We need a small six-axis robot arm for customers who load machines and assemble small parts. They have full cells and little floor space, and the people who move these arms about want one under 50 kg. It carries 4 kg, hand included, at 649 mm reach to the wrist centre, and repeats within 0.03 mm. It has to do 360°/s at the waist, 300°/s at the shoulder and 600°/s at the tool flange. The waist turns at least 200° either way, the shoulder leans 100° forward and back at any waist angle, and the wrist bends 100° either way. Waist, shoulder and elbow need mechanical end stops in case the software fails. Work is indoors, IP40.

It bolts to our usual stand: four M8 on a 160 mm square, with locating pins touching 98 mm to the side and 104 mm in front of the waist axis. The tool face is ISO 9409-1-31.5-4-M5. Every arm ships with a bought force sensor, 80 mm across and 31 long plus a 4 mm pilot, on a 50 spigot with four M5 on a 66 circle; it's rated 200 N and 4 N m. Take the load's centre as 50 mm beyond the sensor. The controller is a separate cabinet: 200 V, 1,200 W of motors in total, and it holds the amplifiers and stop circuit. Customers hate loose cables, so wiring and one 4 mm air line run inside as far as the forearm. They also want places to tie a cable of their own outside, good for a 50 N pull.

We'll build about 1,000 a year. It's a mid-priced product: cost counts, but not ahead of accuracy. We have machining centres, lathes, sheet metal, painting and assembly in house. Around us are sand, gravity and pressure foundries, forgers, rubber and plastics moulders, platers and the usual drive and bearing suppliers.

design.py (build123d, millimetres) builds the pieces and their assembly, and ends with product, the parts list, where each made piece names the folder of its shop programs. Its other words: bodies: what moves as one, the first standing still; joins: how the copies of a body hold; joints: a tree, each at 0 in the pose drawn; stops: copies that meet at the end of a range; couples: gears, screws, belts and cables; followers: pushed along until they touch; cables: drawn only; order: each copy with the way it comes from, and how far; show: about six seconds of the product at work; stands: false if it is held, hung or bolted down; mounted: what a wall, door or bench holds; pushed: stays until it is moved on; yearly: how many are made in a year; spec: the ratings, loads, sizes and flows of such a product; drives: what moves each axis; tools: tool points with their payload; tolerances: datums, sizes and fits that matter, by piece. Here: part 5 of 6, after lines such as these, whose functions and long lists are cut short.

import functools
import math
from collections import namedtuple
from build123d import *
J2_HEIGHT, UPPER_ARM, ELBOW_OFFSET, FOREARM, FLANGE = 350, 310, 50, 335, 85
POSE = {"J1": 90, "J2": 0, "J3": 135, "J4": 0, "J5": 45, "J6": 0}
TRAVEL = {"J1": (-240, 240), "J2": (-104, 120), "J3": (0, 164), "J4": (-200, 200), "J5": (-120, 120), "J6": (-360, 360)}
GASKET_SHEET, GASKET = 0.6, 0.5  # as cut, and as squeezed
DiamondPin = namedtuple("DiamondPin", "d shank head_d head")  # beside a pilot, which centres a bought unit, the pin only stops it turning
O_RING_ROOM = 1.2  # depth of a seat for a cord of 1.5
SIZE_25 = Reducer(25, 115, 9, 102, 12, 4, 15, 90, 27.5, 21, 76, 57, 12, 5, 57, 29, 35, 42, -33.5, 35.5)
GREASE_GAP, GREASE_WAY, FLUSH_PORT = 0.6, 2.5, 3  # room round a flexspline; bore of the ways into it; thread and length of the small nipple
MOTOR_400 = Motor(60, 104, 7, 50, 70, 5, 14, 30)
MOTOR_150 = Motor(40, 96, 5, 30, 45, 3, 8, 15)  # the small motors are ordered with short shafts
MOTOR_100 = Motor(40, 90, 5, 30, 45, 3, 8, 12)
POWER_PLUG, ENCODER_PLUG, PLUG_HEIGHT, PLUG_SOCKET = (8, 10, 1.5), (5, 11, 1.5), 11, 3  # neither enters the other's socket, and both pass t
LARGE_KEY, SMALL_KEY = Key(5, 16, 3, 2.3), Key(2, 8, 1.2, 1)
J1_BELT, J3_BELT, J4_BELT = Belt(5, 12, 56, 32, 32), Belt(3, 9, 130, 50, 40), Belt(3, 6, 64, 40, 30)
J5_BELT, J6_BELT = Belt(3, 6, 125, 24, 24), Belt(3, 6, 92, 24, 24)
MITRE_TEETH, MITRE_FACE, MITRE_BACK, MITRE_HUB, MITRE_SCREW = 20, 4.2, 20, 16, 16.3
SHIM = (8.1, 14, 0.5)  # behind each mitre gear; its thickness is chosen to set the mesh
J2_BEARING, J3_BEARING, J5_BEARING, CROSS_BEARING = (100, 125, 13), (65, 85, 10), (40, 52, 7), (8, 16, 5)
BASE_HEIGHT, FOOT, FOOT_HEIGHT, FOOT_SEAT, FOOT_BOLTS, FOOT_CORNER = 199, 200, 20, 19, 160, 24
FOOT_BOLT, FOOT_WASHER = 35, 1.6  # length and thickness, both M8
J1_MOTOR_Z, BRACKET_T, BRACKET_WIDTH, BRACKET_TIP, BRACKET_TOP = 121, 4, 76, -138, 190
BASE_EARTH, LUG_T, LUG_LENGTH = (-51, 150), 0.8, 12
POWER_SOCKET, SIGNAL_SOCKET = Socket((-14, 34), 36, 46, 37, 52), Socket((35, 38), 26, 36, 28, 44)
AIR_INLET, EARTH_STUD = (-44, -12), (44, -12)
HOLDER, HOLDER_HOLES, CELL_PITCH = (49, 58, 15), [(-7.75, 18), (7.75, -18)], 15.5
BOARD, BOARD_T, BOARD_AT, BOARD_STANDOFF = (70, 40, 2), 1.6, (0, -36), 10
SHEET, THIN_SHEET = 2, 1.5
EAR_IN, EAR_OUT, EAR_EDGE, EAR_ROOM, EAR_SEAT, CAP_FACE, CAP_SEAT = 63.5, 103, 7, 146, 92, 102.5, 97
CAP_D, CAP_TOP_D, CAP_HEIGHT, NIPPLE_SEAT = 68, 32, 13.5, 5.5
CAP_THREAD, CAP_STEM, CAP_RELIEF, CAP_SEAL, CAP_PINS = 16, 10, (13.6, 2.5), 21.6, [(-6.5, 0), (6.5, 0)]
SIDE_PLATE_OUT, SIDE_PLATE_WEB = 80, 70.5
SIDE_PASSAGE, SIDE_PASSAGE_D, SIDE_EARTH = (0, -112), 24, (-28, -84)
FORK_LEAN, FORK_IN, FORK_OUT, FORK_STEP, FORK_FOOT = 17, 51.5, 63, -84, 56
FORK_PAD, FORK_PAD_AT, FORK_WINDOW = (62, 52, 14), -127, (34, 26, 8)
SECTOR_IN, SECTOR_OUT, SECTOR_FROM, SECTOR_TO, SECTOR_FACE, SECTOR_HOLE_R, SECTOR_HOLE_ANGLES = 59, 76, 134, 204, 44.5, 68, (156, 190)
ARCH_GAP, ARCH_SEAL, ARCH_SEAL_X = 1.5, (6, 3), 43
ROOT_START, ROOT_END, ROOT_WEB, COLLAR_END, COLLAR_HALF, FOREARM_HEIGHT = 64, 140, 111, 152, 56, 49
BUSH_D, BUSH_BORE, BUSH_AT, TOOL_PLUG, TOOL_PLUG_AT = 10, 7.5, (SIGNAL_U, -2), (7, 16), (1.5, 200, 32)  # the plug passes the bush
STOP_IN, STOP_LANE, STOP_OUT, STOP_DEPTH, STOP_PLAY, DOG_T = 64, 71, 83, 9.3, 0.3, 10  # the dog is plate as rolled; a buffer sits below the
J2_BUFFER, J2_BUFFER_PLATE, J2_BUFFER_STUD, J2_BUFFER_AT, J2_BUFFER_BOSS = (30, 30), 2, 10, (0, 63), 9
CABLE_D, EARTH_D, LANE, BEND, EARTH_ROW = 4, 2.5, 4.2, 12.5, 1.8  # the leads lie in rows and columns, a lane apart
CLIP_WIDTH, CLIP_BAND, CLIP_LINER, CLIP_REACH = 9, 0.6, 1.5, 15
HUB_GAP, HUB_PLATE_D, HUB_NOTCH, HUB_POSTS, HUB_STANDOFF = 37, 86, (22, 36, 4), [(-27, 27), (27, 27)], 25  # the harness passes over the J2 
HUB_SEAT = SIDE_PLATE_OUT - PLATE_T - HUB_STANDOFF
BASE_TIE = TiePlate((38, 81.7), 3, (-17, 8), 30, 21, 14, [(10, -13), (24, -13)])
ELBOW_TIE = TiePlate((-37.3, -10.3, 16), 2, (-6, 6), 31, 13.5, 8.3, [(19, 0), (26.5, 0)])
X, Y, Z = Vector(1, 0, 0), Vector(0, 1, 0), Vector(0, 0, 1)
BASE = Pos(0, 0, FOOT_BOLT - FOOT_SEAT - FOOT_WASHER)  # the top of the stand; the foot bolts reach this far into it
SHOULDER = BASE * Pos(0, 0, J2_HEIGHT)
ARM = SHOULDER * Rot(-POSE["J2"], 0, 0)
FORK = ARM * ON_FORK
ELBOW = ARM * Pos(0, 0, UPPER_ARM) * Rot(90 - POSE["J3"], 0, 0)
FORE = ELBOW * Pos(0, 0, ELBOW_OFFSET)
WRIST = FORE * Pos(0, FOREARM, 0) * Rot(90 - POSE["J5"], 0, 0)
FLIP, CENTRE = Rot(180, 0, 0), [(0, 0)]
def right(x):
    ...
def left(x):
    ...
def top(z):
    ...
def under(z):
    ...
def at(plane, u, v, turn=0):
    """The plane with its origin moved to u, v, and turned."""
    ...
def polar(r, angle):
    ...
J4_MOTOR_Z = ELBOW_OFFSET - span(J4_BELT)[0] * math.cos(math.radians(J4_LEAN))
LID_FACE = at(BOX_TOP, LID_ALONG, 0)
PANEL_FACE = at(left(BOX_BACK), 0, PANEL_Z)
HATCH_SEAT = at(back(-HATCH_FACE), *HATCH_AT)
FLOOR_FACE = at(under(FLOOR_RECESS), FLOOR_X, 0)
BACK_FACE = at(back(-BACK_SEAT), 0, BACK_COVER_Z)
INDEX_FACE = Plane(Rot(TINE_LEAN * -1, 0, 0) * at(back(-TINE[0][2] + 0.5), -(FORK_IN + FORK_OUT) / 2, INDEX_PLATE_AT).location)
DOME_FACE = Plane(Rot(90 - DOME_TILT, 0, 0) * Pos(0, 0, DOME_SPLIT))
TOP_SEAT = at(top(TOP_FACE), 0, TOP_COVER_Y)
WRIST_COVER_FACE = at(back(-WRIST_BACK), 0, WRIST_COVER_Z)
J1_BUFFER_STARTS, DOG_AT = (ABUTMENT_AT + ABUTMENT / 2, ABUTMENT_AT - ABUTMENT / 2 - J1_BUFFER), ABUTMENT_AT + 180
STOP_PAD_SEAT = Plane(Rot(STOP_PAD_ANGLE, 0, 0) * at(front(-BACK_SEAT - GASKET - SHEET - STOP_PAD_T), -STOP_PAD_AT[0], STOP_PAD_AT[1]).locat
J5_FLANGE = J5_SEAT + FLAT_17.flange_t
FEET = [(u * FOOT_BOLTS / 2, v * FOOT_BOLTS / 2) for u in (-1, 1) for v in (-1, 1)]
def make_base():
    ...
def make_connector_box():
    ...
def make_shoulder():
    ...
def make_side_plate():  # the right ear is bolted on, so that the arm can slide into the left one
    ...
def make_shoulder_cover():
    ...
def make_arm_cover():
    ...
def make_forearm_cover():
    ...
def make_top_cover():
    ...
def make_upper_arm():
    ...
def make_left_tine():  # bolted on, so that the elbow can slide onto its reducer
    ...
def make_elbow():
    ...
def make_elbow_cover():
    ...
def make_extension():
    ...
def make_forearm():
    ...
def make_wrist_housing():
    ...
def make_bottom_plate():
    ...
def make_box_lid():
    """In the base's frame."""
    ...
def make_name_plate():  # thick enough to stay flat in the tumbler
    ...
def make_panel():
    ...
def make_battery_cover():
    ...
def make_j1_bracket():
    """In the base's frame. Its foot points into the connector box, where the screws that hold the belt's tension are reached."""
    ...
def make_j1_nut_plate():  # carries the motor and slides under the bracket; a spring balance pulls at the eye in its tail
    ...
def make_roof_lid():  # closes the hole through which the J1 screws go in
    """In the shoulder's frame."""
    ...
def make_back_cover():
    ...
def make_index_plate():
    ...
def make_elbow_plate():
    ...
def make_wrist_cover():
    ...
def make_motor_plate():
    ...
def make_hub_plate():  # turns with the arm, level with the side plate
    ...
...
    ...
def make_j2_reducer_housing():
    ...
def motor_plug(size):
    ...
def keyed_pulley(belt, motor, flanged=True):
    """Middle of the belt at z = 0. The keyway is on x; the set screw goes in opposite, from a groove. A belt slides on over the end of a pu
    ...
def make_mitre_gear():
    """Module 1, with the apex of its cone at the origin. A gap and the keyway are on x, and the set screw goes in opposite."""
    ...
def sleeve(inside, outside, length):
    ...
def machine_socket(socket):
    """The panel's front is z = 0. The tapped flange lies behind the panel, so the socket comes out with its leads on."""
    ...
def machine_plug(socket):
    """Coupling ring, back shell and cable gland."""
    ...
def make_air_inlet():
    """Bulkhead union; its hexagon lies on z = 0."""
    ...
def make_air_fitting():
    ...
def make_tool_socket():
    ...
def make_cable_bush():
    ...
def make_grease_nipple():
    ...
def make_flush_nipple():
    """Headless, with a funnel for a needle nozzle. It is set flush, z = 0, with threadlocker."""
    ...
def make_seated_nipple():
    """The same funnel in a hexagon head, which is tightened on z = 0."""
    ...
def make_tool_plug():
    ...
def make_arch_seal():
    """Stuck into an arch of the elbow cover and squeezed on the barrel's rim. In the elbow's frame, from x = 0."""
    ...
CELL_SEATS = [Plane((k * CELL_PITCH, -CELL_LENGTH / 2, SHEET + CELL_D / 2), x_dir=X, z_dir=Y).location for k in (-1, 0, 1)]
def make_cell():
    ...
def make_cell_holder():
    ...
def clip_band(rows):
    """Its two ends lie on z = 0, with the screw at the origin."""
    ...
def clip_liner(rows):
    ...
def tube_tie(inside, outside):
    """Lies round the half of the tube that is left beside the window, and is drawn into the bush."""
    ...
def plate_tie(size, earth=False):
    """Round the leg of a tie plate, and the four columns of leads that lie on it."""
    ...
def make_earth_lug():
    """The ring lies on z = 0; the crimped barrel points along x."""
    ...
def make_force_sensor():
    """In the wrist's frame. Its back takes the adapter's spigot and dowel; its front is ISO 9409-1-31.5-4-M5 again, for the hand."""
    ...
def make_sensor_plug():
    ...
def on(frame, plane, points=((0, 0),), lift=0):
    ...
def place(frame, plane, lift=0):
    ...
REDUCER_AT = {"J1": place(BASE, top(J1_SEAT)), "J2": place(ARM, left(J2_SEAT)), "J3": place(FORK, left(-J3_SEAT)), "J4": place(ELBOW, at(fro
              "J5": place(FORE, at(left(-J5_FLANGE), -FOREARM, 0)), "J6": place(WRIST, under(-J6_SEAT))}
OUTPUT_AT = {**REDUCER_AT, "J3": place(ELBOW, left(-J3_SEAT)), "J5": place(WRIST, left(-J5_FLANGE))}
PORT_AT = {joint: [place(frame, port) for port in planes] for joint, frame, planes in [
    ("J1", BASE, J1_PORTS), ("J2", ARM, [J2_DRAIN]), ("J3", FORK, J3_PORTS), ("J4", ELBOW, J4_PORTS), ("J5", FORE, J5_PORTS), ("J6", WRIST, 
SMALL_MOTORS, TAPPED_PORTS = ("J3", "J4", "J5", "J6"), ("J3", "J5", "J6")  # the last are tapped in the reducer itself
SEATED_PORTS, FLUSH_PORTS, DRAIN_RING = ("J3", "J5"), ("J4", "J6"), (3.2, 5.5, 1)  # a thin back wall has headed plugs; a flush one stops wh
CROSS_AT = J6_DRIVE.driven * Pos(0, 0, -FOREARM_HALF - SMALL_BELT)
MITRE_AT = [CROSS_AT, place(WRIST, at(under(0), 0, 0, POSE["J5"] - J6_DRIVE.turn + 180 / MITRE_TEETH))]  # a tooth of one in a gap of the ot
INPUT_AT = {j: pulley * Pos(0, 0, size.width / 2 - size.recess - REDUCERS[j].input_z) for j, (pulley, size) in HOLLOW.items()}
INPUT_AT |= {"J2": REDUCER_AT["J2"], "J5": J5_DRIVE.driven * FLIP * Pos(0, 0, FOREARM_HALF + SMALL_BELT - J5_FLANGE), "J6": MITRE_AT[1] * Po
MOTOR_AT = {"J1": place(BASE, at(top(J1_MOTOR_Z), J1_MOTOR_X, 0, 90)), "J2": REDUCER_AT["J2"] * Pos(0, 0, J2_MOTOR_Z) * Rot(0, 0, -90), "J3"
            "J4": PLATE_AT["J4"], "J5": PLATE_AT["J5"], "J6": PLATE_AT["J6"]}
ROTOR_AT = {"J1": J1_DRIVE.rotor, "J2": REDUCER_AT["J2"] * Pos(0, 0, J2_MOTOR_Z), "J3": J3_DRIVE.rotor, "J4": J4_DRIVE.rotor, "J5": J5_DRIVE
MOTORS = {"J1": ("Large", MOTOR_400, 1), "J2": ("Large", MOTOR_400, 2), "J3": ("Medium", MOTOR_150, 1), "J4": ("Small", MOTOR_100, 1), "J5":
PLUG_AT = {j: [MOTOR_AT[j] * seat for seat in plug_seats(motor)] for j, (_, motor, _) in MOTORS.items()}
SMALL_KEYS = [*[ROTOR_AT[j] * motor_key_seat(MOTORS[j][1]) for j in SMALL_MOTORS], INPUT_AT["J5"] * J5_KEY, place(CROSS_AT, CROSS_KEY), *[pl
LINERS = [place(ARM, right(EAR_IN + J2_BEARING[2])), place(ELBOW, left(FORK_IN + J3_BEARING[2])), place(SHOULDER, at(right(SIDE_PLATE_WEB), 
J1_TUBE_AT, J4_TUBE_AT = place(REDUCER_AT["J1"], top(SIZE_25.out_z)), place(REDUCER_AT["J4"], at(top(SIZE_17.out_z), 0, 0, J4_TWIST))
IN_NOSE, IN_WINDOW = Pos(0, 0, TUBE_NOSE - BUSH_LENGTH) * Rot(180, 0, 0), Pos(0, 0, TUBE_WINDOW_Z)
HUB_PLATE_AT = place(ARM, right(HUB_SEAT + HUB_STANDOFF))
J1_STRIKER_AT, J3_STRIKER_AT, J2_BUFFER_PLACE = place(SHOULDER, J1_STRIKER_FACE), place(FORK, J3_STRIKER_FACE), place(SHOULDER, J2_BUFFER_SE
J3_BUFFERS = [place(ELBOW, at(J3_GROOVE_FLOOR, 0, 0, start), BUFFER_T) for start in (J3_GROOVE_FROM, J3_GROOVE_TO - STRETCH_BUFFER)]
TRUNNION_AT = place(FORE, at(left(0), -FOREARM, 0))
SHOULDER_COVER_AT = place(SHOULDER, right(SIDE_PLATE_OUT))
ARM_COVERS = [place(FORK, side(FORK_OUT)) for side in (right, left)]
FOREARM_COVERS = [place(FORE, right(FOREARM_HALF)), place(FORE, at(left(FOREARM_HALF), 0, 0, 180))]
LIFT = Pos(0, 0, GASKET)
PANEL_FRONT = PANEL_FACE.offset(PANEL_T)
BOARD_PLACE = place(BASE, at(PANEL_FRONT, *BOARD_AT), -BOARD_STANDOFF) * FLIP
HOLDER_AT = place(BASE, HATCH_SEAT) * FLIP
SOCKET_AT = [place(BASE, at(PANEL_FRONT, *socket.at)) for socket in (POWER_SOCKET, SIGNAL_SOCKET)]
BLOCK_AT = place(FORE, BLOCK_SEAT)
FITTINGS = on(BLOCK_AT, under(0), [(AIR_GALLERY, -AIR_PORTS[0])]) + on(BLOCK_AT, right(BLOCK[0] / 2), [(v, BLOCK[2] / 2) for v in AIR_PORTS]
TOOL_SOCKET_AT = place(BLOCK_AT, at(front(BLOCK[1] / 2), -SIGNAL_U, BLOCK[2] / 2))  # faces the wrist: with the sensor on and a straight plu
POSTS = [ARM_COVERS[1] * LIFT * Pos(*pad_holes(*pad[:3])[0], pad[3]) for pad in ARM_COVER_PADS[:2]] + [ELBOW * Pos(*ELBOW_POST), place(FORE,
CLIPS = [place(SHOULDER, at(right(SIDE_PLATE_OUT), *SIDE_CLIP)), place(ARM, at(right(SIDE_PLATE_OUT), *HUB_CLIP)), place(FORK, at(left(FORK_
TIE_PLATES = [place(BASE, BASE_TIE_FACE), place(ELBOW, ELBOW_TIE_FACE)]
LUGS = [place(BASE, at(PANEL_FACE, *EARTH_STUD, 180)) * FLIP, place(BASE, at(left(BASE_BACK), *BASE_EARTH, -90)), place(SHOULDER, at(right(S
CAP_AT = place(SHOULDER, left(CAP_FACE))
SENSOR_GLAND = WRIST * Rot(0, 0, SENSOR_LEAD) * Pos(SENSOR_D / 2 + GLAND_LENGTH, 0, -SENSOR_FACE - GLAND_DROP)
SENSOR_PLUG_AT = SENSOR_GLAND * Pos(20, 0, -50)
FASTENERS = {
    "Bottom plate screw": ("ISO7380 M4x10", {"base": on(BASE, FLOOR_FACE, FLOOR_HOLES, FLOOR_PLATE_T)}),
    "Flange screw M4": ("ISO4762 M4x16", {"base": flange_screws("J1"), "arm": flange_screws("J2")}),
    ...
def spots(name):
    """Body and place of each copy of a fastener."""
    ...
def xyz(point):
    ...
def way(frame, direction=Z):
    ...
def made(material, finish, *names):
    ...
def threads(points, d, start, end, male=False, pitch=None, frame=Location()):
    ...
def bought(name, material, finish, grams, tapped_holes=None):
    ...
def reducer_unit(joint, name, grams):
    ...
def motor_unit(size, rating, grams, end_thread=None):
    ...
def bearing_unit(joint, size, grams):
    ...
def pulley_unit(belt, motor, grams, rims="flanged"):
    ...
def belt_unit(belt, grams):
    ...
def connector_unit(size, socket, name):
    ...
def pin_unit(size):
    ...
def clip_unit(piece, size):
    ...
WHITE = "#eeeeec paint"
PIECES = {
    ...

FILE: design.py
    **made("rubber NBR", "black rubber", "Cable way liner", "J1 mouth ring", "J4 mouth ring", "J1 bush", "J4 bush"),
    **made("rubber", "black rubber", "J1 buffer", "J3 stretch buffer", "J3 fold buffer"),
    **made("free-cutting steel 11SMnPb30", "blackened steel", "Cable post"),
    **made("aluminium 6061-T6", WHITE, "Shoulder cap", "Wrist ring"),
    **made("aluminium 6061-T6", "aluminium", "J1 pulley", "J3 pulley", "J4 pulley", "Sensor adapter", "Service block", "J1 guide tube", "J4 guide tube"),
    **made("steel C45", "blackened steel", "Trunnion", "Cross shaft", "J2 adapter", "Stop dog", "J1 striker", "J3 striker"),
    **made("steel C45", "nickel", "Tool flange"),
    **made("FR4", "green plastic", "Battery board"),
    **reducer_unit("J1", "size 25, 80:1, hollow shaft", (1360, 38, 490, 200)),
    **reducer_unit("J2", "size 25, 100:1, high-torque series, keyed input", (1370, 38, 490, 190)),
    **reducer_unit("J3", "size 20, 100:1, solid input shaft", (900, 27, 350, 160)),
    **reducer_unit("J4", "size 17, 50:1, hollow shaft", (660, 21, 215, 100)),
    **reducer_unit("J5", "size 17, 50:1, flat series, 11 N m rated, 23 peak, shaft input", (180, 15, 130, 55)),
    **reducer_unit("J6", "size 17, 50:1, flat series, 11 N m rated, 23 peak, long shaft input", (230, 15, 130, 65)),
    **motor_unit("Large", "400 W, 1.27 N m", (980, 400, 100, 320), threads(CENTRE, 5, MOTOR_400.shaft, MOTOR_400.shaft - 11)),
    **motor_unit("Medium", "150 W, 0.48 N m", (430, 170, 50, 120)),
    **motor_unit("Small", "100 W, 0.32 N m", (390, 170, 50, 110)),
    **motor_unit("Smallest", "50 W, 0.16 N m", (290, 150, 50, 80)),
    **bearing_unit("J2", J2_BEARING, 310), **bearing_unit("J3", J3_BEARING, 125), **bearing_unit("J5", J5_BEARING, 32),
    **{f"Cross bearing {part} ring": bought("deep groove ball bearing 688 ZZ C3, 8 x 16 x 5", "bearing steel", "ground steel", grams) for part, grams in (("inner", 1.2), ("outer", 2.6))},
    "J1 motor pulley": pulley_unit(J1_BELT, MOTOR_400, 85), "J3 motor pulley": pulley_unit(J3_BELT, MOTOR_150, 33),
    "J4 motor pulley": pulley_unit(J4_BELT, MOTOR_100, 14), "Wrist pulley": pulley_unit(J5_BELT, MOTOR_100, 9), "Wrist input pulley": pulley_unit(J5_BELT, MOTOR_100, 7, "no flanges"),
    "J1 belt": belt_unit(J1_BELT, 12), "J3 belt": belt_unit(J3_BELT, 8), "J4 belt": belt_unit(J4_BELT, 3), "J5 belt": belt_unit(J5_BELT, 5), "J6 belt": belt_unit(J6_BELT, 4),
    "Mitre gear": bought("mitre gear module 1, 20 teeth, bore 8 with keyway, hardened and lapped", "case-hardening steel 16MnCr5", "blackened steel", 15,
                         threads(CENTRE, 3, 8, 4, frame=at(left(0), 0, MITRE_SCREW).location)),
    "Shim": bought("shim ring DIN 988 8 x 14 x 0.5", "steel", "bright steel", 0.4),
    "Harness plug": bought("keyed crimp plug for motor and brake, 6 poles, 250 V, 9 A", "PBT-GF30", "black plastic", 1.5),
    "Encoder plug": bought("keyed crimp plug for an encoder, 6 poles, 30 V, 1 A", "PBT-GF30", "dark grey plastic", 1),
    "Tool plug": bought("keyed in-line plug and jack, 12 poles, 30 V, 1.5 A", "PBT-GF30", "black plastic", 1),
    "J2 buffer plate": bought("rubber stop buffer 30 x 30, 70 Shore A, stud M8 x 10", "steel", "zinc steel", 15, threads(CENTRE, 8, 0, -J2_BUFFER_STUD, True)),
    "J2 buffer rubber": bought("rubber stop buffer 30 x 30, 70 Shore A, stud M8 x 10", "rubber NR", "black rubber", 23),
    "Small key": bought("parallel key DIN6885 A 2 x 2 x 8, steel C45", "steel C45", "bright steel", 0.24),
    "Key": bought("parallel key DIN6885 A 5 x 5 x 16, steel C45", "steel C45", "bright steel", 2.9),
    "Spacer": bought("bearing spacer 8 x 10.4 x 3", "steel", "bright steel", 0.8),
    "Inner spacer": bought("bearing spacer 8 x 10.4 x 10", "steel", "bright steel", 2.6),
    "Hub standoff": bought("hexagon standoff M4 x 25, male and female", "steel", "zinc steel", 8, threads(CENTRE, 4, 0, -7, True) + threads(CENTRE, 4, HUB_STANDOFF, HUB_STANDOFF - 8)),
    **connector_unit("Power", POWER_SOCKET, "37 poles, 250 V, 13 A"), **connector_unit("Signal", SIGNAL_SOCKET, "55 poles, 60 V, 2 A"),
    "Tool socket": bought("hand signal receptacle, 12 poles, 30 V, 1.5 A", "brass", "nickel", 18, threads(CENTRE, 12, 0, -8, True)),
    "Air inlet": bought("bulkhead push-in union, 4 mm tube, 10 bar", "brass", "nickel", 16, threads(CENTRE, 12, 0, -14, True, 1)),
    "Air fitting": bought("compact push-in fitting M5, round body, 4 mm tube, self-sealing, 10 bar", "brass", "nickel", 5, threads(CENTRE, 5, 0, -4, True)),
    "Grease nipple": bought("cone-head lubricator M6, brass", "brass", "brass", 3.1, threads(CENTRE, 6, 0, -5.5, True)),
    "Flush nipple": bought("slotted flush lubricator M3, funnel type, brass", "brass", "brass", 0.15, threads(CENTRE, FLUSH_PORT, 0, -FLUSH_PORT, True)),
    "Seated nipple": bought("hexagon lubricator M3, funnel type, brass", "brass", "brass", 0.5, threads(CENTRE, FLUSH_PORT, 0, -FLUSH_PORT, True)),
    "Drain ring": bought("copper sealing ring 3.2 x 5.5 x 1", "copper", "copper", 0.14),
    "Arch seal": bought("self-adhesive EPDM foam strip 6 x 3, 120 long", "foam", "black rubber", 0.3),
    "Cell": bought("lithium thionyl chloride primary cell ER6 (AA), 3.6 V, 2.4 Ah", "steel", "#5a3c96 plastic", 17),
    "Cell holder": bought("holder for 3 AA cells, spring contacts, separate leads", "ABS", "black plastic", 14),
    "Cable bush": bought("flanged cable bush 7.5 x 10 x 6", "rubber NBR", "black rubber", 0.3),
    **clip_unit("Harness clip", 17), **clip_unit("Fork clip", 14),
    **{name: bought("nylon cable tie 4.8 x 160, heat stabilised", "PA6", "black plastic", 0.6) for name in ("Base tie", "Turntable tie", "Elbow tie", "Forearm tie")},
    "Earth lug": bought("serrated crimp ring terminal M4, 1.5 mm2, tinned", "brass", "nickel", 0.8),
    "Force sensor": bought("six-axis force sensor 200 N, 4 N m, 24 V, with lead and plug", "aluminium", "black paint", 360, threads(TOOL_HOLES, 5, -SENSOR_END, 8 - SENSOR_END)),
    "Sensor plug": bought("six-axis force sensor 200 N, 4 N m, 24 V, with lead and plug", "PA6", "black plastic", 8),
    **{name: pin_unit(size) if isinstance(size, DiamondPin) else {"bought": size} for name, (size, _) in FASTENERS.items()},
}
PIECES["Shoulder cap"]["threads"] = threads(CENTRE, CAP_THREAD, -CAP_RELIEF[1], -CAP_STEM, True)
PIECES["Shoulder"]["threads"] = threads(CENTRE, CAP_THREAD, CAP_FACE - O_RING_ROOM, EAR_SEAT, frame=left(0).location)


def n(*names):
    """Copies by name: the first, unless a number follows."""
    return [name if name.rpartition("-")[2].isdigit() else f"{name}-1" for name in names]


def gear_case(joint):
    return n(f"{joint} circular spline", f"{joint} crossed rollers", f"{joint} lip seal")


def motor_case(joint):
    size, _, k = MOTORS[joint]
    return [f"{size} motor {part}-{k}" for part in ("stator", "brake", "encoder")]


def plugs(*joints):
    return [f"{kind} plug-{joint[1]}" for joint in joints for kind in ("Harness", "Encoder")]


def rotor(joint):
    return f"{MOTORS[joint][0]} motor rotor-{MOTORS[joint][2]}"


def race_of(joint):
    return n(f"{joint} bearing outer ring", f"{joint} bearing balls")


BODIES = {
    "base": n("Base", "Bottom plate", "J1 bracket", "J1 nut plate", "Connector box", "Box lid", "Name plate", "Panel", "Power socket", "Power plug", "Signal socket", "Signal plug", "Air inlet", "Battery board",
              "Battery cover", "Cell holder", "Cell-1", "Cell-2", "Cell-3", "J1 belt", "Base tie plate", "Base tie", "Earth lug-1", "Earth lug-2", "Grease nipple-2",
              "J1 buffer-1", "J1 buffer-2") + gear_case("J1") + motor_case("J1") + plugs("J1"),
    "shoulder": n("Shoulder", "J1 flexspline", "J2 flexspline", "J1 guide tube", "Roof lid", "Stop pad", "Shoulder cap", "Grease nipple", "Side plate", "Shoulder gasket", "Shoulder cover",
                  "J1 striker", "J2 buffer plate", "J2 buffer rubber", "J1 mouth ring", "J1 bush", "Turntable tie", "Cable way liner", "Harness clip-1", "Harness clip liner-1", "Earth lug-3") + race_of("J2"),
    "arm": n("Upper arm", "J2 adapter", "J2 bearing inner ring", "Back gasket", "Back cover", "Left tine", "Index plate", "Arm gasket-1", "Arm gasket-2", "Arm cover-1", "Arm cover-2", "J3 striker",
             "Hub standoff-1", "Hub standoff-2", "Hub plate", "Harness clip-2", "Harness clip liner-2", "Fork clip", "Fork clip liner", "Seated nipple-1", "Drain ring-1",
             "Motor plate-1", "J3 belt", "Cable post-1", "Cable post-2", "J2 hub liner") + gear_case("J2") + gear_case("J3") + motor_case("J2") + motor_case("J3") + plugs("J2", "J3") + race_of("J3"),
    "elbow": n("Elbow", "J3 flexspline", "J3 bearing inner ring", "Elbow cover", "Elbow plate", "J4 motor plate", "J4 belt", "Cable post-3", "J3 fold buffer", "J3 stretch buffer",
               "J3 hub liner", "Elbow tie plate", "Elbow tie", "Flush nipple-1", "Arch seal-1", "Arch seal-2") + gear_case("J4") + motor_case("J4") + plugs("J4"),
    "forearm": n("Extension", "J4 flexspline", "J4 guide tube", "Forearm", "Forearm gasket-1", "Forearm gasket-2", "Forearm cover-1", "Forearm cover-2", "Top gasket", "Top cover", "Cable bush", "Service block",
                 "Air fitting-1", "Air fitting-2", "Air fitting-3", "Tool socket", "Cable post-4", "Trunnion", "J5 bearing inner ring", "Cross bearing outer ring-1", "Cross bearing outer ring-2",
                 "Motor plate-2", "Motor plate-3", "J5 belt", "J6 belt", "J4 mouth ring", "J4 bush", "Forearm tie", "Seated nipple-2", "Drain ring-2",
                 "Tool plug") + gear_case("J5") + motor_case("J5") + motor_case("J6") + plugs("J5", "J6"),
    "wrist": n("Wrist housing", "J5 flexspline", "Wrist gasket", "Wrist cover", "Wrist ring", "Flush nipple-2") + gear_case("J6") + race_of("J5"),
    "flange": n("Tool flange", "J6 flexspline", "Sensor adapter", "Force sensor", "Sensor plug"),
    "J1 stop": n("Stop dog"),
    "J1 input": n("J1 wave generator", "J1 pulley"), "J1 motor": n(rotor("J1"), "Key-1", "J1 motor pulley"),
    "J2 motor": n(rotor("J2"), "Key-2", "J2 wave generator"),
    "J3 input": n("J3 wave generator", "J3 pulley"), "J3 motor": n(rotor("J3"), "Small key-1", "J3 motor pulley"),
    "J4 input": n("J4 wave generator", "J4 pulley"), "J4 motor": n(rotor("J4"), "Small key-2", "J4 motor pulley"),
    "J5 input": n("J5 wave generator", "Small key-5", "Wrist input pulley-1"), "J5 motor": n(rotor("J5"), "Small key-3", "Wrist pulley-1"),
    "J6 input": n("J6 wave generator", "Shim-2", "Small key-8", "Mitre gear-2"), "J6 motor": n(rotor("J6"), "Small key-4", "Wrist pulley-2"),
    "cross shaft": n("Cross shaft", "Shim-1", "Small key-7", "Mitre gear-1", "Small key-6", "Wrist input pulley-2", "Spacer", "Inner spacer", "Cross bearing inner ring-1", "Cross bearing inner ring-2"),
}
for fastener_name in FASTENERS:
    for number, (carrier, _) in enumerate(spots(fastener_name), 1):
        BODIES[carrier].append(f"{fastener_name}-{number}")


def hinge(name, parent, child, frame, direction=Z):
    limits = {"range": [end - POSE[name] for end in TRAVEL[name]]} if name in TRAVEL else {}
    return {"name": name, "type": "hinge", "on": parent, "moves": child, "at": xyz(frame.position), "axis": way(frame, direction), **limits}


def spindle(body, parent, frame):
    return hinge(body, parent, body, frame)


def strain_wave(joint, follower, ratio):
    return {"follows": follower, "drive": joint, "ratio": ratio, "between": n(f"{joint} wave generator", f"{joint} flexspline"), "unit": True}


def belted(joint, drive, small, large):
    return {"follows": f"{joint} motor", "drive": drive, "between": n(small, large), "belt": f"{joint} belt-1"}


def drive(joint, rated, peak, speed, **more):
    return {"joint": joint, "by": [motor_case(joint)[0], rotor(joint)], "rated": rated, "peak": peak, "speed": speed, "brake": True, **more}


# ---- Order of assembly
def put(names, frame, direction=Z, travel=120):
    names = [names] if isinstance(names, str) else names
    return [{"put": [name if name.startswith("@") else n(name)[0] for name in names], "from": way(frame, direction), "travel": travel}]


def fasten(name, first=1, last=None, travel=120):
    """Steps for these copies of a fastener, each coming in along its own axis."""
    steps = {}
    for k, (_, p) in list(enumerate(spots(name), 1))[first - 1:last]:
        steps.setdefault(tuple(c + 0.0 for c in way(p)), []).append(f"{name}-{k}")
    return [{"put": copies, "from": list(direction), "travel": travel} for direction, copies in steps.items()]


def start(*names):
    return [{"put": n(*names)}]


def bench(name, steps, frame, direction=Z, travel=120):
    """A group that is built aside and then fitted."""
    return [{"group": name, "steps": steps}] + put(f"@{name}", frame, direction, travel)


def reducer_parts(joint):
    return gear_case(joint) + n(f"{joint} flexspline", f"{joint} wave generator")


def bearing_parts(joint):
    return race_of(joint) + n(f"{joint} bearing inner ring")


def bare_motor(joint):
    return start(*motor_case(joint), rotor(joint))


def plug_in(joint, frame, *moves):
    """The harness' two plugs come to a fitted motor. moves: their way back out, in the link's frame."""
    return [{"put": plugs(joint), "path": [way(frame, move) for move in moves]}]


def bolt_down(name):
    """In from the side, under the shoulder, and down."""
    return [{"put": [f"{name}-{k}"], "path": [[0, 0, FOOT_BOLT + 5], [0, v, 0]]} for k, (_, v) in enumerate(FEET, 1)]


def tie_up(name):
    return [{"put": n(name), "in_place": "tied"}]


def clip_on(name, copy, k):
    return put([f"{name}-{copy}", f"{name} liner-{copy}"], CLIPS[k - 1]) + fasten("Clip screw", k, k)


def belt_on(joint):
    return [{"put": n(f"{joint} belt"), "in_place": "wound"}]  # a closed belt, looped over the motor's pulley and slid onto the other, which has no flanges


def hollow_drive(joint):
    steps = start(*reducer_parts(joint)) + put(f"{joint} pulley", REDUCER_AT[joint], -Z) + fasten(f"{joint} pulley screw")
    return pinned(joint) + bench(f"{joint} gear", steps, REDUCER_AT[joint])


def pinned(joint, side="Flange"):
    return fasten(f"{side} pin", int(joint[1]), int(joint[1]), 20)


def greasers(joint):
    nipple, drain = PORT_AT[joint]
    if joint in FLUSH_PORTS:
        k = FLUSH_PORTS.index(joint) + 1
        return put(f"Flush nipple-{k}", nipple, travel=20) + fasten("Drain plug", k, k, 20)
    k = SEATED_PORTS.index(joint) + 1
    return put(f"Seated nipple-{k}", nipple, travel=20) + put(f"Drain ring-{k}", drain, travel=20) + fasten("Drain screw", k, k, 20)


def mitre_on(k):
    return put(f"Shim-{k}", MITRE_AT[k - 1], -Z) + put(f"Small key-{6 + k}", SMALL_KEYS[5 + k]) + put(f"Mitre gear-{k}", MITRE_AT[k - 1], -Z) + fasten("Mitre screw", k, k)


def small_motor(joint, motor_plate, pulley, set_screw, slots, direction=Z):
    k = SMALL_MOTORS.index(joint) + 1
    steps = (bare_motor(joint) + put(f"Small key-{k}", ROTOR_AT[joint], X) + put(motor_plate, MOTOR_AT[joint]) + fasten("Motor screw", 4 * k - 3, 4 * k)
             + put(pulley, MOTOR_AT[joint]) + fasten("Set screw", set_screw, set_screw))
    return bench(f"{joint} motor", steps, MOTOR_AT[joint], direction, 150) + belt_on(joint) + fasten("Slot washer", *slots) + fasten("Slot screw", *slots)


J1_MOTOR_STEPS = (bare_motor("J1") + put("Key-1", ROTOR_AT["J1"], X) + put("J1 nut plate", BASE) + fasten("J1 motor screw") + put("J1 motor pulley", BASE) + fasten("Set screw", 1, 1))
J2_STEPS = (start(*reducer_parts("J2")) + fasten("Output O-ring") + fasten("Adapter O-ring") + put("J2 adapter", ARM, X) + fasten("J2 adapter screw") + fasten("Motor O-ring")
            + bench("J2 motor", bare_motor("J2") + put("Key-2", ROTOR_AT["J2"], X), ARM, X) + fasten("J2 motor screw") + fasten("J2 end screw"))
SHOULDER_STEPS = start("Shoulder") + put("J1 guide tube", BASE, -Z) + pinned("J1", "Output") + pinned("J2", "Output") + put("J1 striker", J1_STRIKER_AT) + fasten("J1 striker screw")
ARM_STEPS = start("Upper arm") + pinned("J2") + bench("J2 drive", J2_STEPS, ARM, -X, 170) + fasten("Flange screw M4", 13, 24) + fasten("J2 drain plug")
ELBOW_STEPS = start("Elbow") + pinned("J3", "Output") + fasten("Stopper bolt") + put(["J3 fold buffer", "J3 stretch buffer"], ELBOW, -X)
TINE_STEPS = start("Left tine") + put("J3 striker", J3_STRIKER_AT) + fasten("J3 striker screw")
EXTENSION_STEPS = start("Extension") + put("J4 guide tube", FORE, -Y) + pinned("J4", "Output")
FLANGE_STEPS = start("Tool flange") + pinned("J6", "Output") + fasten("Tool dowel")  # pressed on an anvil, so that no force goes through the J6 bearing
ADAPTER_STEPS = start("Sensor adapter") + fasten("Sensor pin")
WRIST_STEPS = (start("Wrist housing") + put(bearing_parts("J5"), WRIST, -X) + pinned("J5", "Output") + pinned("J6")
               + bench("J6 gear", start(*reducer_parts("J6")) + greasers("J6") + mitre_on(2), WRIST, -Z) + fasten("Wrist screw", 1, 8)
               + put("Wrist ring", WRIST, -Z) + bench("flange", FLANGE_STEPS, WRIST, -Z) + fasten("Wrist screw", 15, 20)
               + put("Wrist gasket", WRIST, -Y) + put("Wrist cover", WRIST, -Y) + fasten("Plate screw", 4, 7))
J5_STEPS = start(*reducer_parts("J5")) + greasers("J5") + put("Small key-5", SMALL_KEYS[4])
TRUNNION_STEPS = (start("Trunnion") + put(["Cross bearing inner ring-1", "Cross bearing outer ring-1"], FORE, X) + put("Cross shaft", FORE, X) + put("Inner spacer", FORE, -X)
                  + put(["Cross bearing inner ring-2", "Cross bearing outer ring-2"], FORE, -X) + put("Spacer", FORE, -X) + put("Small key-6", SMALL_KEYS[5])
                  + put("Wrist input pulley-2", FORE, -X) + fasten("Set screw", 7, 7) + mitre_on(1))
DOME_STEPS = start("Elbow cover") + put("Elbow plate", ARM, -X) + fasten("Plate screw", 2, 3) + put(["Arch seal-1", "Arch seal-2"], ELBOW * DOME_FACE.location, -Z)
BLOCK_STEPS = (start("Service block") + fasten("Gallery plug") + put("Air fitting-1", FITTINGS[0]) + put("Tool socket", TOOL_SOCKET_AT))
TOP_STEPS = start("Top cover") + put("Cable bush", FORE) + bench("block", BLOCK_STEPS, FORE) + fasten("Block screw")  # the socket's tail is passed through the bush
PANEL_STEPS = (start("Panel") + put([f"Standoff-{k}" for k in (1, 2, 3, 4)], BASE, -X) + put(["Power socket", "Signal socket"], BASE, X) + put("Air inlet", BASE, -X) + fasten("Socket screw") + fasten("Air inlet nut")
               + put("Earth lug-1", LUGS[0]) + fasten("Earth stud") + fasten("Earth washer") + fasten("Earth nut") + put("Battery board", BASE, X) + fasten("Board screw"))
BATTERY_STEPS = start("Battery cover") + put("Cell holder", HOLDER_AT) + fasten("Holder screw") + put(["Cell-1", "Cell-2", "Cell-3"], HOLDER_AT)
# The harness hangs from its two sockets at the base. It is drawn through each link, one plug after the other, before the next link or a lid shuts the way.
ORDER = (
    start("Base") + hollow_drive("J1") + fasten("Flange screw M4", 1, 12) + put("Grease nipple-2", PORT_AT["J1"][0]) + fasten("J1 drain plug")
    + bench("J1 motor", J1_MOTOR_STEPS, BASE, -X) + belt_on("J1") + put("J1 bracket", BASE, -X) + fasten("Bracket screw") + fasten("Clamp washer") + fasten("Clamp screw")
    + put(["J1 buffer-1", "J1 buffer-2"], BASE) + put("Stop dog", BASE) + bench("shoulder", SHOULDER_STEPS, BASE) + fasten("Output screw M5", 1, 12)
    + put("J1 mouth ring", BASE, -Z, 160) + put("Base tie plate", TIE_PLATES[0]) + fasten("Tie screw", 1, 2)
    # the leads go in at the base's window, up the J1 tube and out of the cable way, with the floor and the roof still open
    + plug_in("J1", BASE, (-80, 0, 0)) + put("J1 bush", BASE) + tie_up("Turntable tie") + tie_up("Base tie") + put("Earth lug-2", LUGS[1]) + fasten("Earth screw", 1, 1)
    + put("Bottom plate", BASE, -Z) + fasten("Bottom plate screw") + bolt_down("Foot washer") + bolt_down("Foot bolt")
    + put("Roof lid", BASE) + fasten("Roof lid screw") + put("Stop pad", STOP_PAD_SEAT.location) + put(["J2 buffer plate", "J2 buffer rubber"], J2_BUFFER_PLACE)
    + bench("upper arm", ARM_STEPS, ARM, X, 200) + fasten("Output screw M5", 13, 24) + fasten("Cap O-ring") + put("Shoulder cap", CAP_AT) + put("Grease nipple-1", CAP_AT) + fasten("Plug screw", 1, 1)
    + put(bearing_parts("J2"), ARM, X) + put("J2 hub liner", LINERS[0]) + fasten("Dowel", 1, 2) + put("Side plate", ARM, X) + fasten("Side screw", 1, 4) + put("Cable way liner", LINERS[2])
    # over the J2 motor into the upper arm, whose back is open
    + plug_in("J2", ARM, (0, -14, 0), (-20, 0, 0), (0, 0, 80), (0, -70, 0)) + put(["Hub standoff-1", "Hub standoff-2"], ARM, X) + put("Hub plate", ARM, X) + fasten("Hub plate screw")
    + clip_on("Harness clip", 1, 1) + clip_on("Harness clip", 2, 2) + put("Earth lug-3", LUGS[2]) + fasten("Earth screw", 2, 2)
    + hollow_drive("J3") + fasten("J3 flange screw") + greasers("J3") + small_motor("J3", "Motor plate-1", "J3 motor pulley", 2, (1, 4)) + plug_in("J3", FORK, (0, 0, -14), (0, -70, -21))
    + bench("elbow", ELBOW_STEPS, ARM, -X, 150) + fasten("J3 output screw") + put(bearing_parts("J3"), ARM, -X) + put("J3 hub liner", LINERS[1])
    + fasten("Dowel", 3, 4) + bench("tine", TINE_STEPS, ARM, -X) + fasten("Side screw", 5, 8)
    + hollow_drive("J4") + fasten("Flange screw M3", 1, 12) + greasers("J4") + small_motor("J4", "J4 motor plate", "J4 motor pulley", 3, (5, 7), -Z) + fasten("Wedge screw")
    + bench("extension", EXTENSION_STEPS, FORE, Y) + fasten("J4 output screw") + put("J4 mouth ring", FORE, -Y) + put("Elbow tie plate", TIE_PLATES[1]) + fasten("Tie screw", 3, 4)
    # through the left tine and the elbow's hub, and down the J4 tube
    + clip_on("Fork clip", 1, 3) + plug_in("J4", ELBOW, (0, 0, 100)) + tie_up("Elbow tie") + put("J4 bush", FORE, Y) + tie_up("Forearm tie")
    + fasten("Plug screw", 2, 3) + fasten("Dowel", 5, 6) + put("Forearm", FORE, Y) + fasten("Collar screw", travel=250)
    + bench("wrist", WRIST_STEPS, FORE, Y) + pinned("J5") + bench("J5 gear", J5_STEPS, FORE, X) + fasten("Flange screw M3", 13, 20) + fasten("Wrist screw", 9, 14)
    + bench("trunnion", TRUNNION_STEPS, FORE, -X) + fasten("Flange screw M3", 21, 28) + put("Wrist input pulley-1", FORE, X) + fasten("Set screw", 5, 5, 60)
    + small_motor("J5", "Motor plate-2", "Wrist pulley-1", 4, (8, 11)) + small_motor("J6", "Motor plate-3", "Wrist pulley-2", 6, (12, 15))
    + plug_in("J5", FORE, (0, 0, 14), (12, 0, 0), (0, 0, 60)) + plug_in("J6", FORE, (0, 0, 14), (-5, -15, 0), (0, 0, 60))
    # the top cover is held over its window while the tool plug is mated and the air tube pushed home; their slack loops are then laid in
    + put("Top gasket", FORE) + put("Tool plug", FORE) + bench("top cover", TOP_STEPS, FORE)
    + put("Forearm gasket-1", FORE, X) + put("Forearm cover-1", FORE, X) + put("Forearm gasket-2", FORE, -X) + put("Forearm cover-2", FORE, -X) + fasten("Cover screw M3")
    + put(["Air fitting-2", "Air fitting-3"], FITTINGS[1])
    + put("Connector box", BASE, -X) + fasten("Box screw") + bench("panel", PANEL_STEPS, BASE, -X) + put("Box lid", LID_FACE.location) + fasten("Box cover screw") + put("Name plate", LID_FACE.location)
    + bench("battery", BATTERY_STEPS, BASE, -Y) + fasten("Battery cover screw")
    + put("Shoulder gasket", ARM, X) + put("Shoulder cover", ARM, X) + fasten("Shoulder cover screw") + put("Back gasket", ARM, -Y) + put("Back cover", ARM, -Y) + fasten("Back cover screw")
    + bench("dome", DOME_STEPS, ELBOW * DOME_FACE.location)
    + put("Arm gasket-1", ARM, X) + put("Arm cover-1", ARM, X) + put("Arm gasket-2", ARM, -X) + put("Arm cover-2", ARM, -X) + fasten("Cover screw M4")
    + put("Index plate", FORK * INDEX_FACE.location) + fasten("Plate screw", 1, 1)
    + put(["Cable post-1", "Cable post-2"], ARM, -X) + put(["Cable post-3", "Cable post-4"], FORE) + fasten("Post screw")
    + fasten("Blanking screw") + bench("adapter", ADAPTER_STEPS, WRIST, -Z) + fasten("Adapter screw") + put(["Force sensor", "Sensor plug"], WRIST, -Z) + fasten("Sensor screw")
    + put(["Power plug", "Signal plug"], BASE, -X)
)

# ---- Harness. The controller, with amplifiers and stop circuit, is a cabinet of its own: the robot's wiring ends at the two sockets.
# Where it twists, a lead is loose fine-stranded cores in a greased sleeve, laid straight at the middle of the axis' travel. A bush grips it where it leaves the tube, and a tie beyond a slack bend.
# Beside J2 it crosses the axis in a free bow between two clips, so that the loop can't meet itself; no lead is bent tighter than R15 there.
CLIP_FLOOR = CLIP_BAND + CLIP_LINER
COVER_LANE, TINE_LANE, ARM_LANE, ELBOW_LANE = SIDE_PLATE_OUT + CLIP_FLOOR + bundle_half(3), -FORK_OUT - CLIP_FLOOR - bundle_half(1), -35.3, ELBOW_TIE.at[0] + LANE / 2
BASE_LANE, J1_LOOP_Z, J2_BOW, J4_LOOP, J4_LANE = (BASE_TIE.at[0], BASE_TIE.at[1] + bundle_half(4)), 36, -25, (-42, 56), (-2.8, -1.1)
ELBOW_RISE = ELBOW_TIE.at[1] + bundle_half(4)
TRUNK = [  # the corners of the bundle's way; it twists in the tubes of J1 and J4, and bends in the loops beside J2 and J3
    ("base", BASE, [(-135, *BASE_LANE), (-85, *BASE_LANE), (-35, BASE_LANE[0], J1_LOOP_Z), (0, BASE_LANE[0], J1_LOOP_Z), (0, 0, J1_LOOP_Z)]),
    ("shoulder", SHOULDER, [(0, *SIDE_PASSAGE), (COVER_LANE, *SIDE_PASSAGE), (COVER_LANE, 0, -76), (COVER_LANE, J2_BOW, -52)]),
    ("arm", ARM, [(COVER_LANE, J2_BOW, -23), (COVER_LANE, 0, 1), (COVER_LANE, 0, HUB_GAP), (-5, 0, HUB_GAP), (ARM_LANE, 0, 67), (ARM_LANE, 0, 85), (ARM_LANE, -48, 130)]),
    ("arm", FORK, [(ARM_LANE, 0, -165), (ARM_LANE, 0, FORK_PAD_AT + LANE), (TINE_LANE, 0, FORK_PAD_AT + LANE), (TINE_LANE, 0, -80), (TINE_LANE, -24, -46)]),
    ("elbow", ELBOW, [(TINE_LANE, ELBOW_RISE, -20), (TINE_LANE, ELBOW_RISE, 0), (ELBOW_LANE, ELBOW_RISE, 0), (ELBOW_LANE, ELBOW_RISE, J4_LOOP[1]), (ELBOW_LANE, *J4_LOOP),
                      (J4_LANE[0], J4_LOOP[0], ELBOW_OFFSET + J4_LANE[1])]),
    ("forearm", FORE, [(J4_LANE[0], ROOT_WEB + 20, J4_LANE[1])]),
]
TO_TURNTABLE, TO_BARREL, TO_ELBOW, TO_FOREARM = 6, 12, 24, 28  # corners after which leads leave the bundle


def corners(body, frame, *points):
    return [(body, (frame * Pos(*p)).position) for p in points]


def lane(column, row, count):
    """The first corners of one cable, which keeps its place in the bundle round every bend."""
    middle = [corner for body, frame, points in TRUNK for corner in corners(body, frame, *points)]
    ways = [(b - a).normalized() for (_, a), (_, b) in zip(middle, middle[1:])]
    here = middle[0][1] + Vector(0, row * LANE, (column - 1.5) * LANE)
    out = [(middle[0][0], here)]
    for (body, corner), coming, going in zip(middle[1:count], ways, ways[1:] + ways[-1:]):
        here += coming * ((corner - here).dot(coming + going) / coming.dot(coming + going))
        out.append((body, here))
    return out


def into_forearm(column, row):
    """A whole lane. The lower leads rise later than the upper, so that they stay side by side."""
    *first, (body, end) = lane(column, row, TO_FOREARM)
    return [*first, (body, end + Vector(way(FORE, Y)) * 2.5 * (3 - column))]

def cable(d, finish, way_points, radius=BEND):
    """Straight runs between the corners, and an arc at each."""
    ways = [(b - a).normalized() for (_, a), (_, b) in zip(way_points, way_points[1:])]
    through = [(*way_points[0], ways[0])]
    for (body, corner), a, b in zip(way_points[1:], ways, ways[1:]):
        half = math.radians(a.get_angle(b)) / 2
        reach = radius * math.tan(half)
        if half > 0.02:
            middle = corner + (b - a).normalized() * (radius / math.cos(half) - radius)
            through += [(body, corner - a * reach, a), (body, middle, (a + b).normalized()), (body, corner + b * reach, b)]
    through.append((*way_points[-1], ways[-1]))
    return {"d": d, "finish": finish, "through": [[body, xyz(p), xyz(along)] for body, p, along in through]}


def from_socket(socket, pin):
    return corners("base", SOCKET_AT[socket] * Pos(*polar(9, 50 * pin)), (0, 0, -14), (0, 0, -28))


def to_plug(joint, plug, rise):
    body = next(name for name, copies in BODIES.items() if motor_case(joint)[0] in copies)
    return corners(body, PLUG_AT[joint][plug] * Pos(0, 0, PLUG_HEIGHT), (0, 0, rise), (0, 0, 0))


def over_plug(joint, plug, rise):
    """Along the forearm above the motors, and down into the plug."""
    x, _, z = (FORE.inverse() * PLUG_AT[joint][plug] * Pos(0, 0, PLUG_HEIGHT + rise)).position
    return corners("forearm", FORE, (x, COLLAR_END + 12 - rise / 2, z)) + to_plug(joint, plug, rise)


def motor_cable(socket, pin, way_points):
    return cable(CABLE_D, ("orange plastic", "green plastic")[socket], from_socket(socket, pin) + way_points)


POWER, ENCODER = 0, 1
MOTOR_WAYS = [
    (to_plug("J1", POWER, 24), to_plug("J1", ENCODER, 34)),
    (lane(0, 1, TO_BARREL) + corners("arm", ARM, (38.3, -6.3, HUB_GAP + LANE), (38.3, -44, HUB_GAP + LANE)) + to_plug("J2", POWER, 14),
     lane(1, 1, TO_BARREL) + corners("arm", ARM, (34, -2.1, HUB_GAP + LANE), (34, -48.5, HUB_GAP + LANE)) + to_plug("J2", ENCODER, 18.5)),
    (lane(3, 1, TO_BARREL) + corners("arm", ARM, (5, 6.3, HUB_GAP + LANE), (5, 6.3, 85)) + to_plug("J3", POWER, 20),
     lane(2, 1, TO_BARREL) + corners("arm", ARM, (5, 2.1, HUB_GAP + LANE), (5, 2.1, 80)) + to_plug("J3", ENCODER, 25)),
    (lane(0, -1, TO_ELBOW) + corners("elbow", ELBOW, (ELBOW_LANE - LANE, -8.3, J4_MOTOR_Z + 37.5)) + to_plug("J4", POWER, 17.5),
     lane(0, 0, TO_ELBOW) + corners("elbow", ELBOW, (ELBOW_LANE, -8.3, J4_MOTOR_Z + 32.6)) + to_plug("J4", ENCODER, 12.6)),
    (into_forearm(1, 0) + over_plug("J5", POWER, 12.6), into_forearm(2, 0) + over_plug("J5", ENCODER, 16.8)),
    (into_forearm(2, -1) + over_plug("J6", POWER, 16.8), into_forearm(1, -1) + over_plug("J6", ENCODER, 12.6)),
]
TOOL_PLUG_PLACE = FORE * Pos(*TOOL_PLUG_AT) * Rot(-90, 0, 0)
AIR_WAY = (corners("base", place(BASE, at(PANEL_FRONT, *AIR_INLET)), (0, 0, -17), (0, 0, -35)) + into_forearm(3, -1)
           + corners("forearm", FORE, (8, ROOT_END + 2, 26), (-17, 205, 24), (-17, 240, 24), (8.5, 240, 24)) + corners("forearm", FITTINGS[0], (0, 0, 41), (0, 0, 12)))
TOOL_WAY = from_socket(1, 6) + into_forearm(3, 0) + corners("forearm", TOOL_PLUG_PLACE, (0, 0, -48), (0, 0, 0))
TOOL_TAIL = (corners("forearm", TOOL_PLUG_PLACE, (0, 0, TOOL_PLUG[1]), (0, 0, 42), (-25.5, 0, 42), (-25.5, 0, 14))
             + corners("forearm", TOOL_SOCKET_AT, (0, -43, -21), (0, 0, -21), (0, 0, -8)))


def earth_wire(pin, way_points, lug, radius=7.5):
    """From a pin of the power socket, by the way points, into a lug's barrel."""
    pin = corners("base", SOCKET_AT[0] * Pos(*pin), (0, 0, -14), (0, 0, -28))
    body = "shoulder" if lug == 2 else "base"
    return cable(EARTH_D, "#9acd32 plastic", pin + way_points + corners(body, LUGS[lug], (LUG_LENGTH + radius + 3, 0, 2), (LUG_LENGTH, 0, 2)), radius)


# Rails, all from the controller but the last:
#   drive power, 200 V three-phase from six amplifiers, 8 A peak (J1, J2), 4 A (J3), 3 A (J4, J5), 2 A (J6): power socket, orange cables, 4 x 0.5 mm2 FEP with the motor's earth
#   earth, 1.5 mm2 green-yellow: power socket to lugs on bare metal of panel, base and shoulder; the other links are earthed by their motors. The supply's fuses are in the controller
#   brakes, 24 V, 0.3 A each, one output an axis: a pair in the same orange cables. The two-channel stop circuit cuts drive power and brakes together
#   encoders, 5 V, 0.1 A each, with a serial pair to each amplifier: signal socket, green cables
#   tool, 24 V, 1 A, with inputs and the force sensor's line: signal socket, grey cable, tool socket on the forearm; air, 5 bar: inlet, blue tube, service block
#   backup, 3.6 V, 0.2 mA: three cells, battery board, signal socket, and a pair in each green cable
CABLES = [
    *[motor_cable(socket, pin, way_points) for pin, pair in enumerate(MOTOR_WAYS) for socket, way_points in enumerate(pair)],
    cable(CABLE_D, "blue plastic", AIR_WAY), cable(CABLE_D, "grey plastic", TOOL_WAY), cable(CABLE_D, "grey plastic", TOOL_TAIL),
    cable(3, "red plastic", corners("base", HOLDER_AT, (0, 27, HOLDER[2]), (0, 27, 86), (-8, 48, 86), (-8, 48, 41.5))  # the loop lets the battery cover come right out
          + corners("base", BOARD_PLACE, (20, 0, 28), (20, 0, BOARD_T)), 9.5),
    cable(3, "red plastic", corners("base", BOARD_PLACE, (-20, 0, BOARD_T), (-20, 0, 26)) + corners("base", SOCKET_AT[1], (0, 0, -36), (0, 0, -14)), 9.5),
    cable(3.5, "black rubber", corners("flange", SENSOR_GLAND, (0, 0, 0), (16, 0, 0), (20, 0, -30)) + corners("flange", SENSOR_PLUG_AT, (0, 0, 0)), 11),  # hangs unplugged until a hand is fitted
    earth_wire((6, -13), corners("base", BASE, (-165, 8, 78)), 0),
    earth_wire((-12, 8), corners("base", BASE, (-145, 51, 127.5)), 1),
    earth_wire(polar(9, 300), lane(EARTH_ROW + 2, 0, 3) + lane(EARTH_ROW + 2, EARTH_ROW, 4)[3:] + corners("base", BASE, (EARTH_ROW * LANE, 0, J1_LOOP_Z + (EARTH_ROW + 0.5) * LANE))
               + lane(1.5, EARTH_ROW, TO_TURNTABLE)[-1:] + corners("shoulder", SHOULDER, *[(SIDE_PLATE_OUT + 2, y, SIDE_PASSAGE[1] - EARTH_ROW * LANE) for y in (0, SIDE_EARTH[0])]), 2, 9),
]


if __name__ == "__main__":
    arm_cover, arm_gasket, forearm_cover, forearm_gasket = make_arm_cover(), make_arm_gasket(), make_forearm_cover(), make_forearm_gasket()
    cell, fitting, post, plug, key = make_cell(), make_air_fitting(), make_cable_post(), motor_plug(POWER_PLUG), parallel_key(LARGE_KEY)
    clip, clip_rubber, j1_buffer, hub_standoff, seated_nipple, drain_ring, shim = clip_band(3), clip_liner(3), make_j1_buffer(), make_hub_standoff(), make_seated_nipple(), sleeve(*DRAIN_RING), sleeve(*SHIM)
    encoder_plug, small_key, nipple, flush_nipple, arch_seal = motor_plug(ENCODER_PLUG), parallel_key(SMALL_KEY), make_grease_nipple(), make_flush_nipple(), make_arch_seal()
    lug, mitre_gear, motor_plate = make_earth_lug(), make_mitre_gear(), make_motor_plate()
    wrist_pulley, input_pulley = keyed_pulley(J5_BELT, MOTOR_100), keyed_pulley(J5_BELT, MOTOR_100, flanged=False)
    small_inner, small_outer = sleeve(CROSS_BEARING[0], 10.6, CROSS_BEARING[2]), sleeve(10.7, *CROSS_BEARING[1:])
    assembly = Compound(children=[
        BASE * make_base(),  # Base-1
        place(BASE, FLOOR_FACE) * make_bottom_plate(),  # Bottom plate-1
        BASE * make_j1_bracket(),  # J1 bracket-1
        place(BASE, top(J1_MOTOR_Z)) * make_j1_nut_plate(),  # J1 nut plate-1
        place(BASE, at(top(BASE_HEIGHT - STOP_DEPTH), 0, 0, DOG_AT)) * make_stop_dog(),  # Stop dog-1
        *[place(BASE, at(top(BASE_HEIGHT), 0, 0, angle)) * j1_buffer for angle in J1_BUFFER_STARTS],  # J1 buffer
        BASE * make_connector_box(),  # Connector box-1
        BASE * make_box_lid(),  # Box lid-1
        place(BASE, LID_FACE, SHEET) * make_name_plate(),  # Name plate-1
        place(BASE, PANEL_FACE) * make_panel(),  # Panel-1
        SOCKET_AT[0] * machine_socket(POWER_SOCKET),  # Power socket-1
        SOCKET_AT[0] * machine_plug(POWER_SOCKET),  # Power plug-1
        SOCKET_AT[1] * machine_socket(SIGNAL_SOCKET),  # Signal socket-1
        SOCKET_AT[1] * machine_plug(SIGNAL_SOCKET),  # Signal plug-1
        place(BASE, at(PANEL_FRONT, *AIR_INLET)) * make_air_inlet(),  # Air inlet-1
        BOARD_PLACE * make_battery_board(),  # Battery board-1
        place(BASE, HATCH_SEAT) * make_battery_cover(),  # Battery cover-1
        HOLDER_AT * make_cell_holder(),  # Cell holder-1
        *[HOLDER_AT * p * cell for p in CELL_SEATS],  # Cell
        SHOULDER * make_shoulder(),  # Shoulder-1
        J1_STRIKER_AT * make_j1_striker(),  # J1 striker-1
        J1_TUBE_AT * make_j1_guide_tube(),  # J1 guide tube-1
        place(J1_TUBE_AT, under(-J1_TUBE_LENGTH)) * make_j1_mouth_ring(),  # J1 mouth ring-1
        J1_TUBE_AT * IN_NOSE * make_j1_bush(),  # J1 bush-1
        J1_TUBE_AT * IN_WINDOW * tube_tie(*J1_TUBE),  # Turntable tie-1
        SHOULDER * make_roof_lid(),  # Roof lid-1
        place(SHOULDER, STOP_PAD_SEAT) * make_stop_pad(),  # Stop pad-1
        J2_BUFFER_PLACE * make_j2_buffer_plate(),  # J2 buffer plate-1
        J2_BUFFER_PLACE * make_j2_buffer_rubber(),  # J2 buffer rubber-1
        CAP_AT * make_shoulder_cap(),  # Shoulder cap-1
        *[p * nipple for p in (CAP_AT * Pos(0, 0, NIPPLE_SEAT), PORT_AT["J1"][0])],  # Grease nipple
        *[PORT_AT[j][0] * flush_nipple for j in FLUSH_PORTS],  # Flush nipple
        *[PORT_AT[j][0] * seated_nipple for j in SEATED_PORTS],  # Seated nipple
        *[PORT_AT[j][1] * drain_ring for j in SEATED_PORTS],  # Drain ring
        SHOULDER * make_side_plate(),  # Side plate-1
        SHOULDER_COVER_AT * make_shoulder_gasket(),  # Shoulder gasket-1
        SHOULDER_COVER_AT * LIFT * make_shoulder_cover(),  # Shoulder cover-1
        *[p * clip for p in CLIPS[:2]],  # Harness clip
        *[p * clip_rubber for p in CLIPS[:2]],  # Harness clip liner
        CLIPS[2] * clip_band(2),  # Fork clip-1
        CLIPS[2] * clip_liner(2),  # Fork clip liner-1
        *[p * hub_standoff for p in on(ARM, right(HUB_SEAT), HUB_POSTS)],  # Hub standoff
        HUB_PLATE_AT * make_hub_plate(),  # Hub plate-1
        TIE_PLATES[0] * make_base_tie_plate(),  # Base tie plate-1
        place(TIE_PLATES[0], top(BASE_TIE.notch)) * plate_tie(BASE_TIE, earth=True),  # Base tie-1
        TIE_PLATES[1] * make_elbow_tie_plate(),  # Elbow tie plate-1
        place(TIE_PLATES[1], top(ELBOW_TIE.notch)) * plate_tie(ELBOW_TIE),  # Elbow tie-1
        LINERS[0] * make_j2_hub_liner(),  # J2 hub liner-1
        LINERS[1] * make_j3_hub_liner(),  # J3 hub liner-1
        LINERS[2] * make_cable_way_liner(),  # Cable way liner-1
        *[p * lug for p in LUGS],  # Earth lug
        ARM * make_upper_arm(),  # Upper arm-1
        MOTOR_AT["J2"] * make_j2_adapter(),  # J2 adapter-1
        place(ARM, BACK_FACE) * make_back_gasket(),  # Back gasket-1
        place(ARM, BACK_FACE, GASKET) * make_back_cover(),  # Back cover-1
        FORK * make_left_tine(),  # Left tine-1
        J3_STRIKER_AT * make_j3_striker(),  # J3 striker-1
        place(FORK, INDEX_FACE) * make_index_plate(),  # Index plate-1
        *[p * arm_gasket for p in ARM_COVERS],  # Arm gasket
        *[p * LIFT * arm_cover for p in ARM_COVERS],  # Arm cover
        ELBOW * make_elbow(),  # Elbow-1
        J3_BUFFERS[0] * make_j3_fold_buffer(),  # J3 fold buffer-1
        J3_BUFFERS[1] * make_j3_stretch_buffer(),  # J3 stretch buffer-1
        place(ELBOW, DOME_FACE) * make_elbow_cover(),  # Elbow cover-1
        place(ELBOW, left(SECTOR_FACE)) * make_elbow_plate(),  # Elbow plate-1
        *[ELBOW * Pos(x, 0) * arch_seal for x in (ARCH_SEAL_X, -ARCH_SEAL_X - ARCH_SEAL[0])],  # Arch seal
        FORE * make_extension(),  # Extension-1
        J4_TUBE_AT * make_j4_guide_tube(),  # J4 guide tube-1
        place(J4_TUBE_AT, under(-J4_TUBE_LENGTH)) * make_j4_mouth_ring(),  # J4 mouth ring-1
        J4_TUBE_AT * IN_NOSE * make_j4_bush(),  # J4 bush-1
        J4_TUBE_AT * IN_WINDOW * tube_tie(*J4_TUBE),  # Forearm tie-1
        FORE * make_forearm(),  # Forearm-1
        *[p * forearm_gasket for p in FOREARM_COVERS],  # Forearm gasket
        *[p * LIFT * forearm_cover for p in FOREARM_COVERS],  # Forearm cover
        place(FORE, TOP_SEAT) * make_top_gasket(),  # Top gasket-1
        place(FORE, TOP_SEAT, GASKET) * make_top_cover(),  # Top cover-1
        BLOCK_AT * Pos(*BUSH_AT) * make_cable_bush(),  # Cable bush-1
        BLOCK_AT * make_service_block(),  # Service block-1
        *[p * fitting for p in FITTINGS],  # Air fitting
        TOOL_SOCKET_AT * make_tool_socket(),  # Tool socket-1
        TOOL_PLUG_PLACE * make_tool_plug(),  # Tool plug-1
        *[p * post for p in POSTS],  # Cable post
        TRUNNION_AT * make_trunnion(),  # Trunnion-1
        CROSS_AT * make_cross_shaft(),  # Cross shaft-1
        CROSS_AT * Pos(0, 0, J5_FLANGE) * sleeve(8.1, SPACER_D, SPACER),  # Spacer-1
        CROSS_AT * Pos(0, 0, CROSS_SHOULDER[0]) * sleeve(8.1, SPACER_D, CROSS_BEARINGS[1] - CROSS_SHOULDER[0]),  # Inner spacer-1
        *[TRUNNION_AT * Pos(0, 0, z) * small_inner for z in CROSS_BEARINGS],  # Cross bearing inner ring
        *[TRUNNION_AT * Pos(0, 0, z) * small_outer for z in CROSS_BEARINGS],  # Cross bearing outer ring
        *[p * mitre_gear for p in MITRE_AT],  # Mitre gear
        *[p * Pos(0, 0, MITRE_BACK) * shim for p in MITRE_AT],  # Shim
        WRIST * make_wrist_housing(),  # Wrist housing-1
        place(WRIST, WRIST_COVER_FACE) * make_wrist_gasket(),  # Wrist gasket-1
        place(WRIST, WRIST_COVER_FACE, GASKET) * make_wrist_cover(),  # Wrist cover-1
        WRIST * make_wrist_ring(),  # Wrist ring-1
        WRIST * make_tool_flange(),  # Tool flange-1
        WRIST * make_sensor_adapter(),  # Sensor adapter-1
        WRIST * make_force_sensor(),  # Force sensor-1
        SENSOR_PLUG_AT * make_sensor_plug(),  # Sensor plug-1
        REDUCER_AT["J1"] * reducer_housing("J1"),  # J1 circular spline-1
        REDUCER_AT["J1"] * reducer_rollers(SIZE_25),  # J1 crossed rollers-1
        REDUCER_AT["J1"] * reducer_seal(SIZE_25),  # J1 lip seal-1
        OUTPUT_AT["J1"] * reducer_output(SIZE_25),  # J1 flexspline-1
        INPUT_AT["J1"] * hollow_input(SIZE_25),  # J1 wave generator-1
        REDUCER_AT["J2"] * make_j2_reducer_housing(),  # J2 circular spline-1
        REDUCER_AT["J2"] * reducer_rollers(SIZE_25),  # J2 crossed rollers-1
        REDUCER_AT["J2"] * reducer_seal(SIZE_25),  # J2 lip seal-1
        OUTPUT_AT["J2"] * make_j2_flexspline(),  # J2 flexspline-1
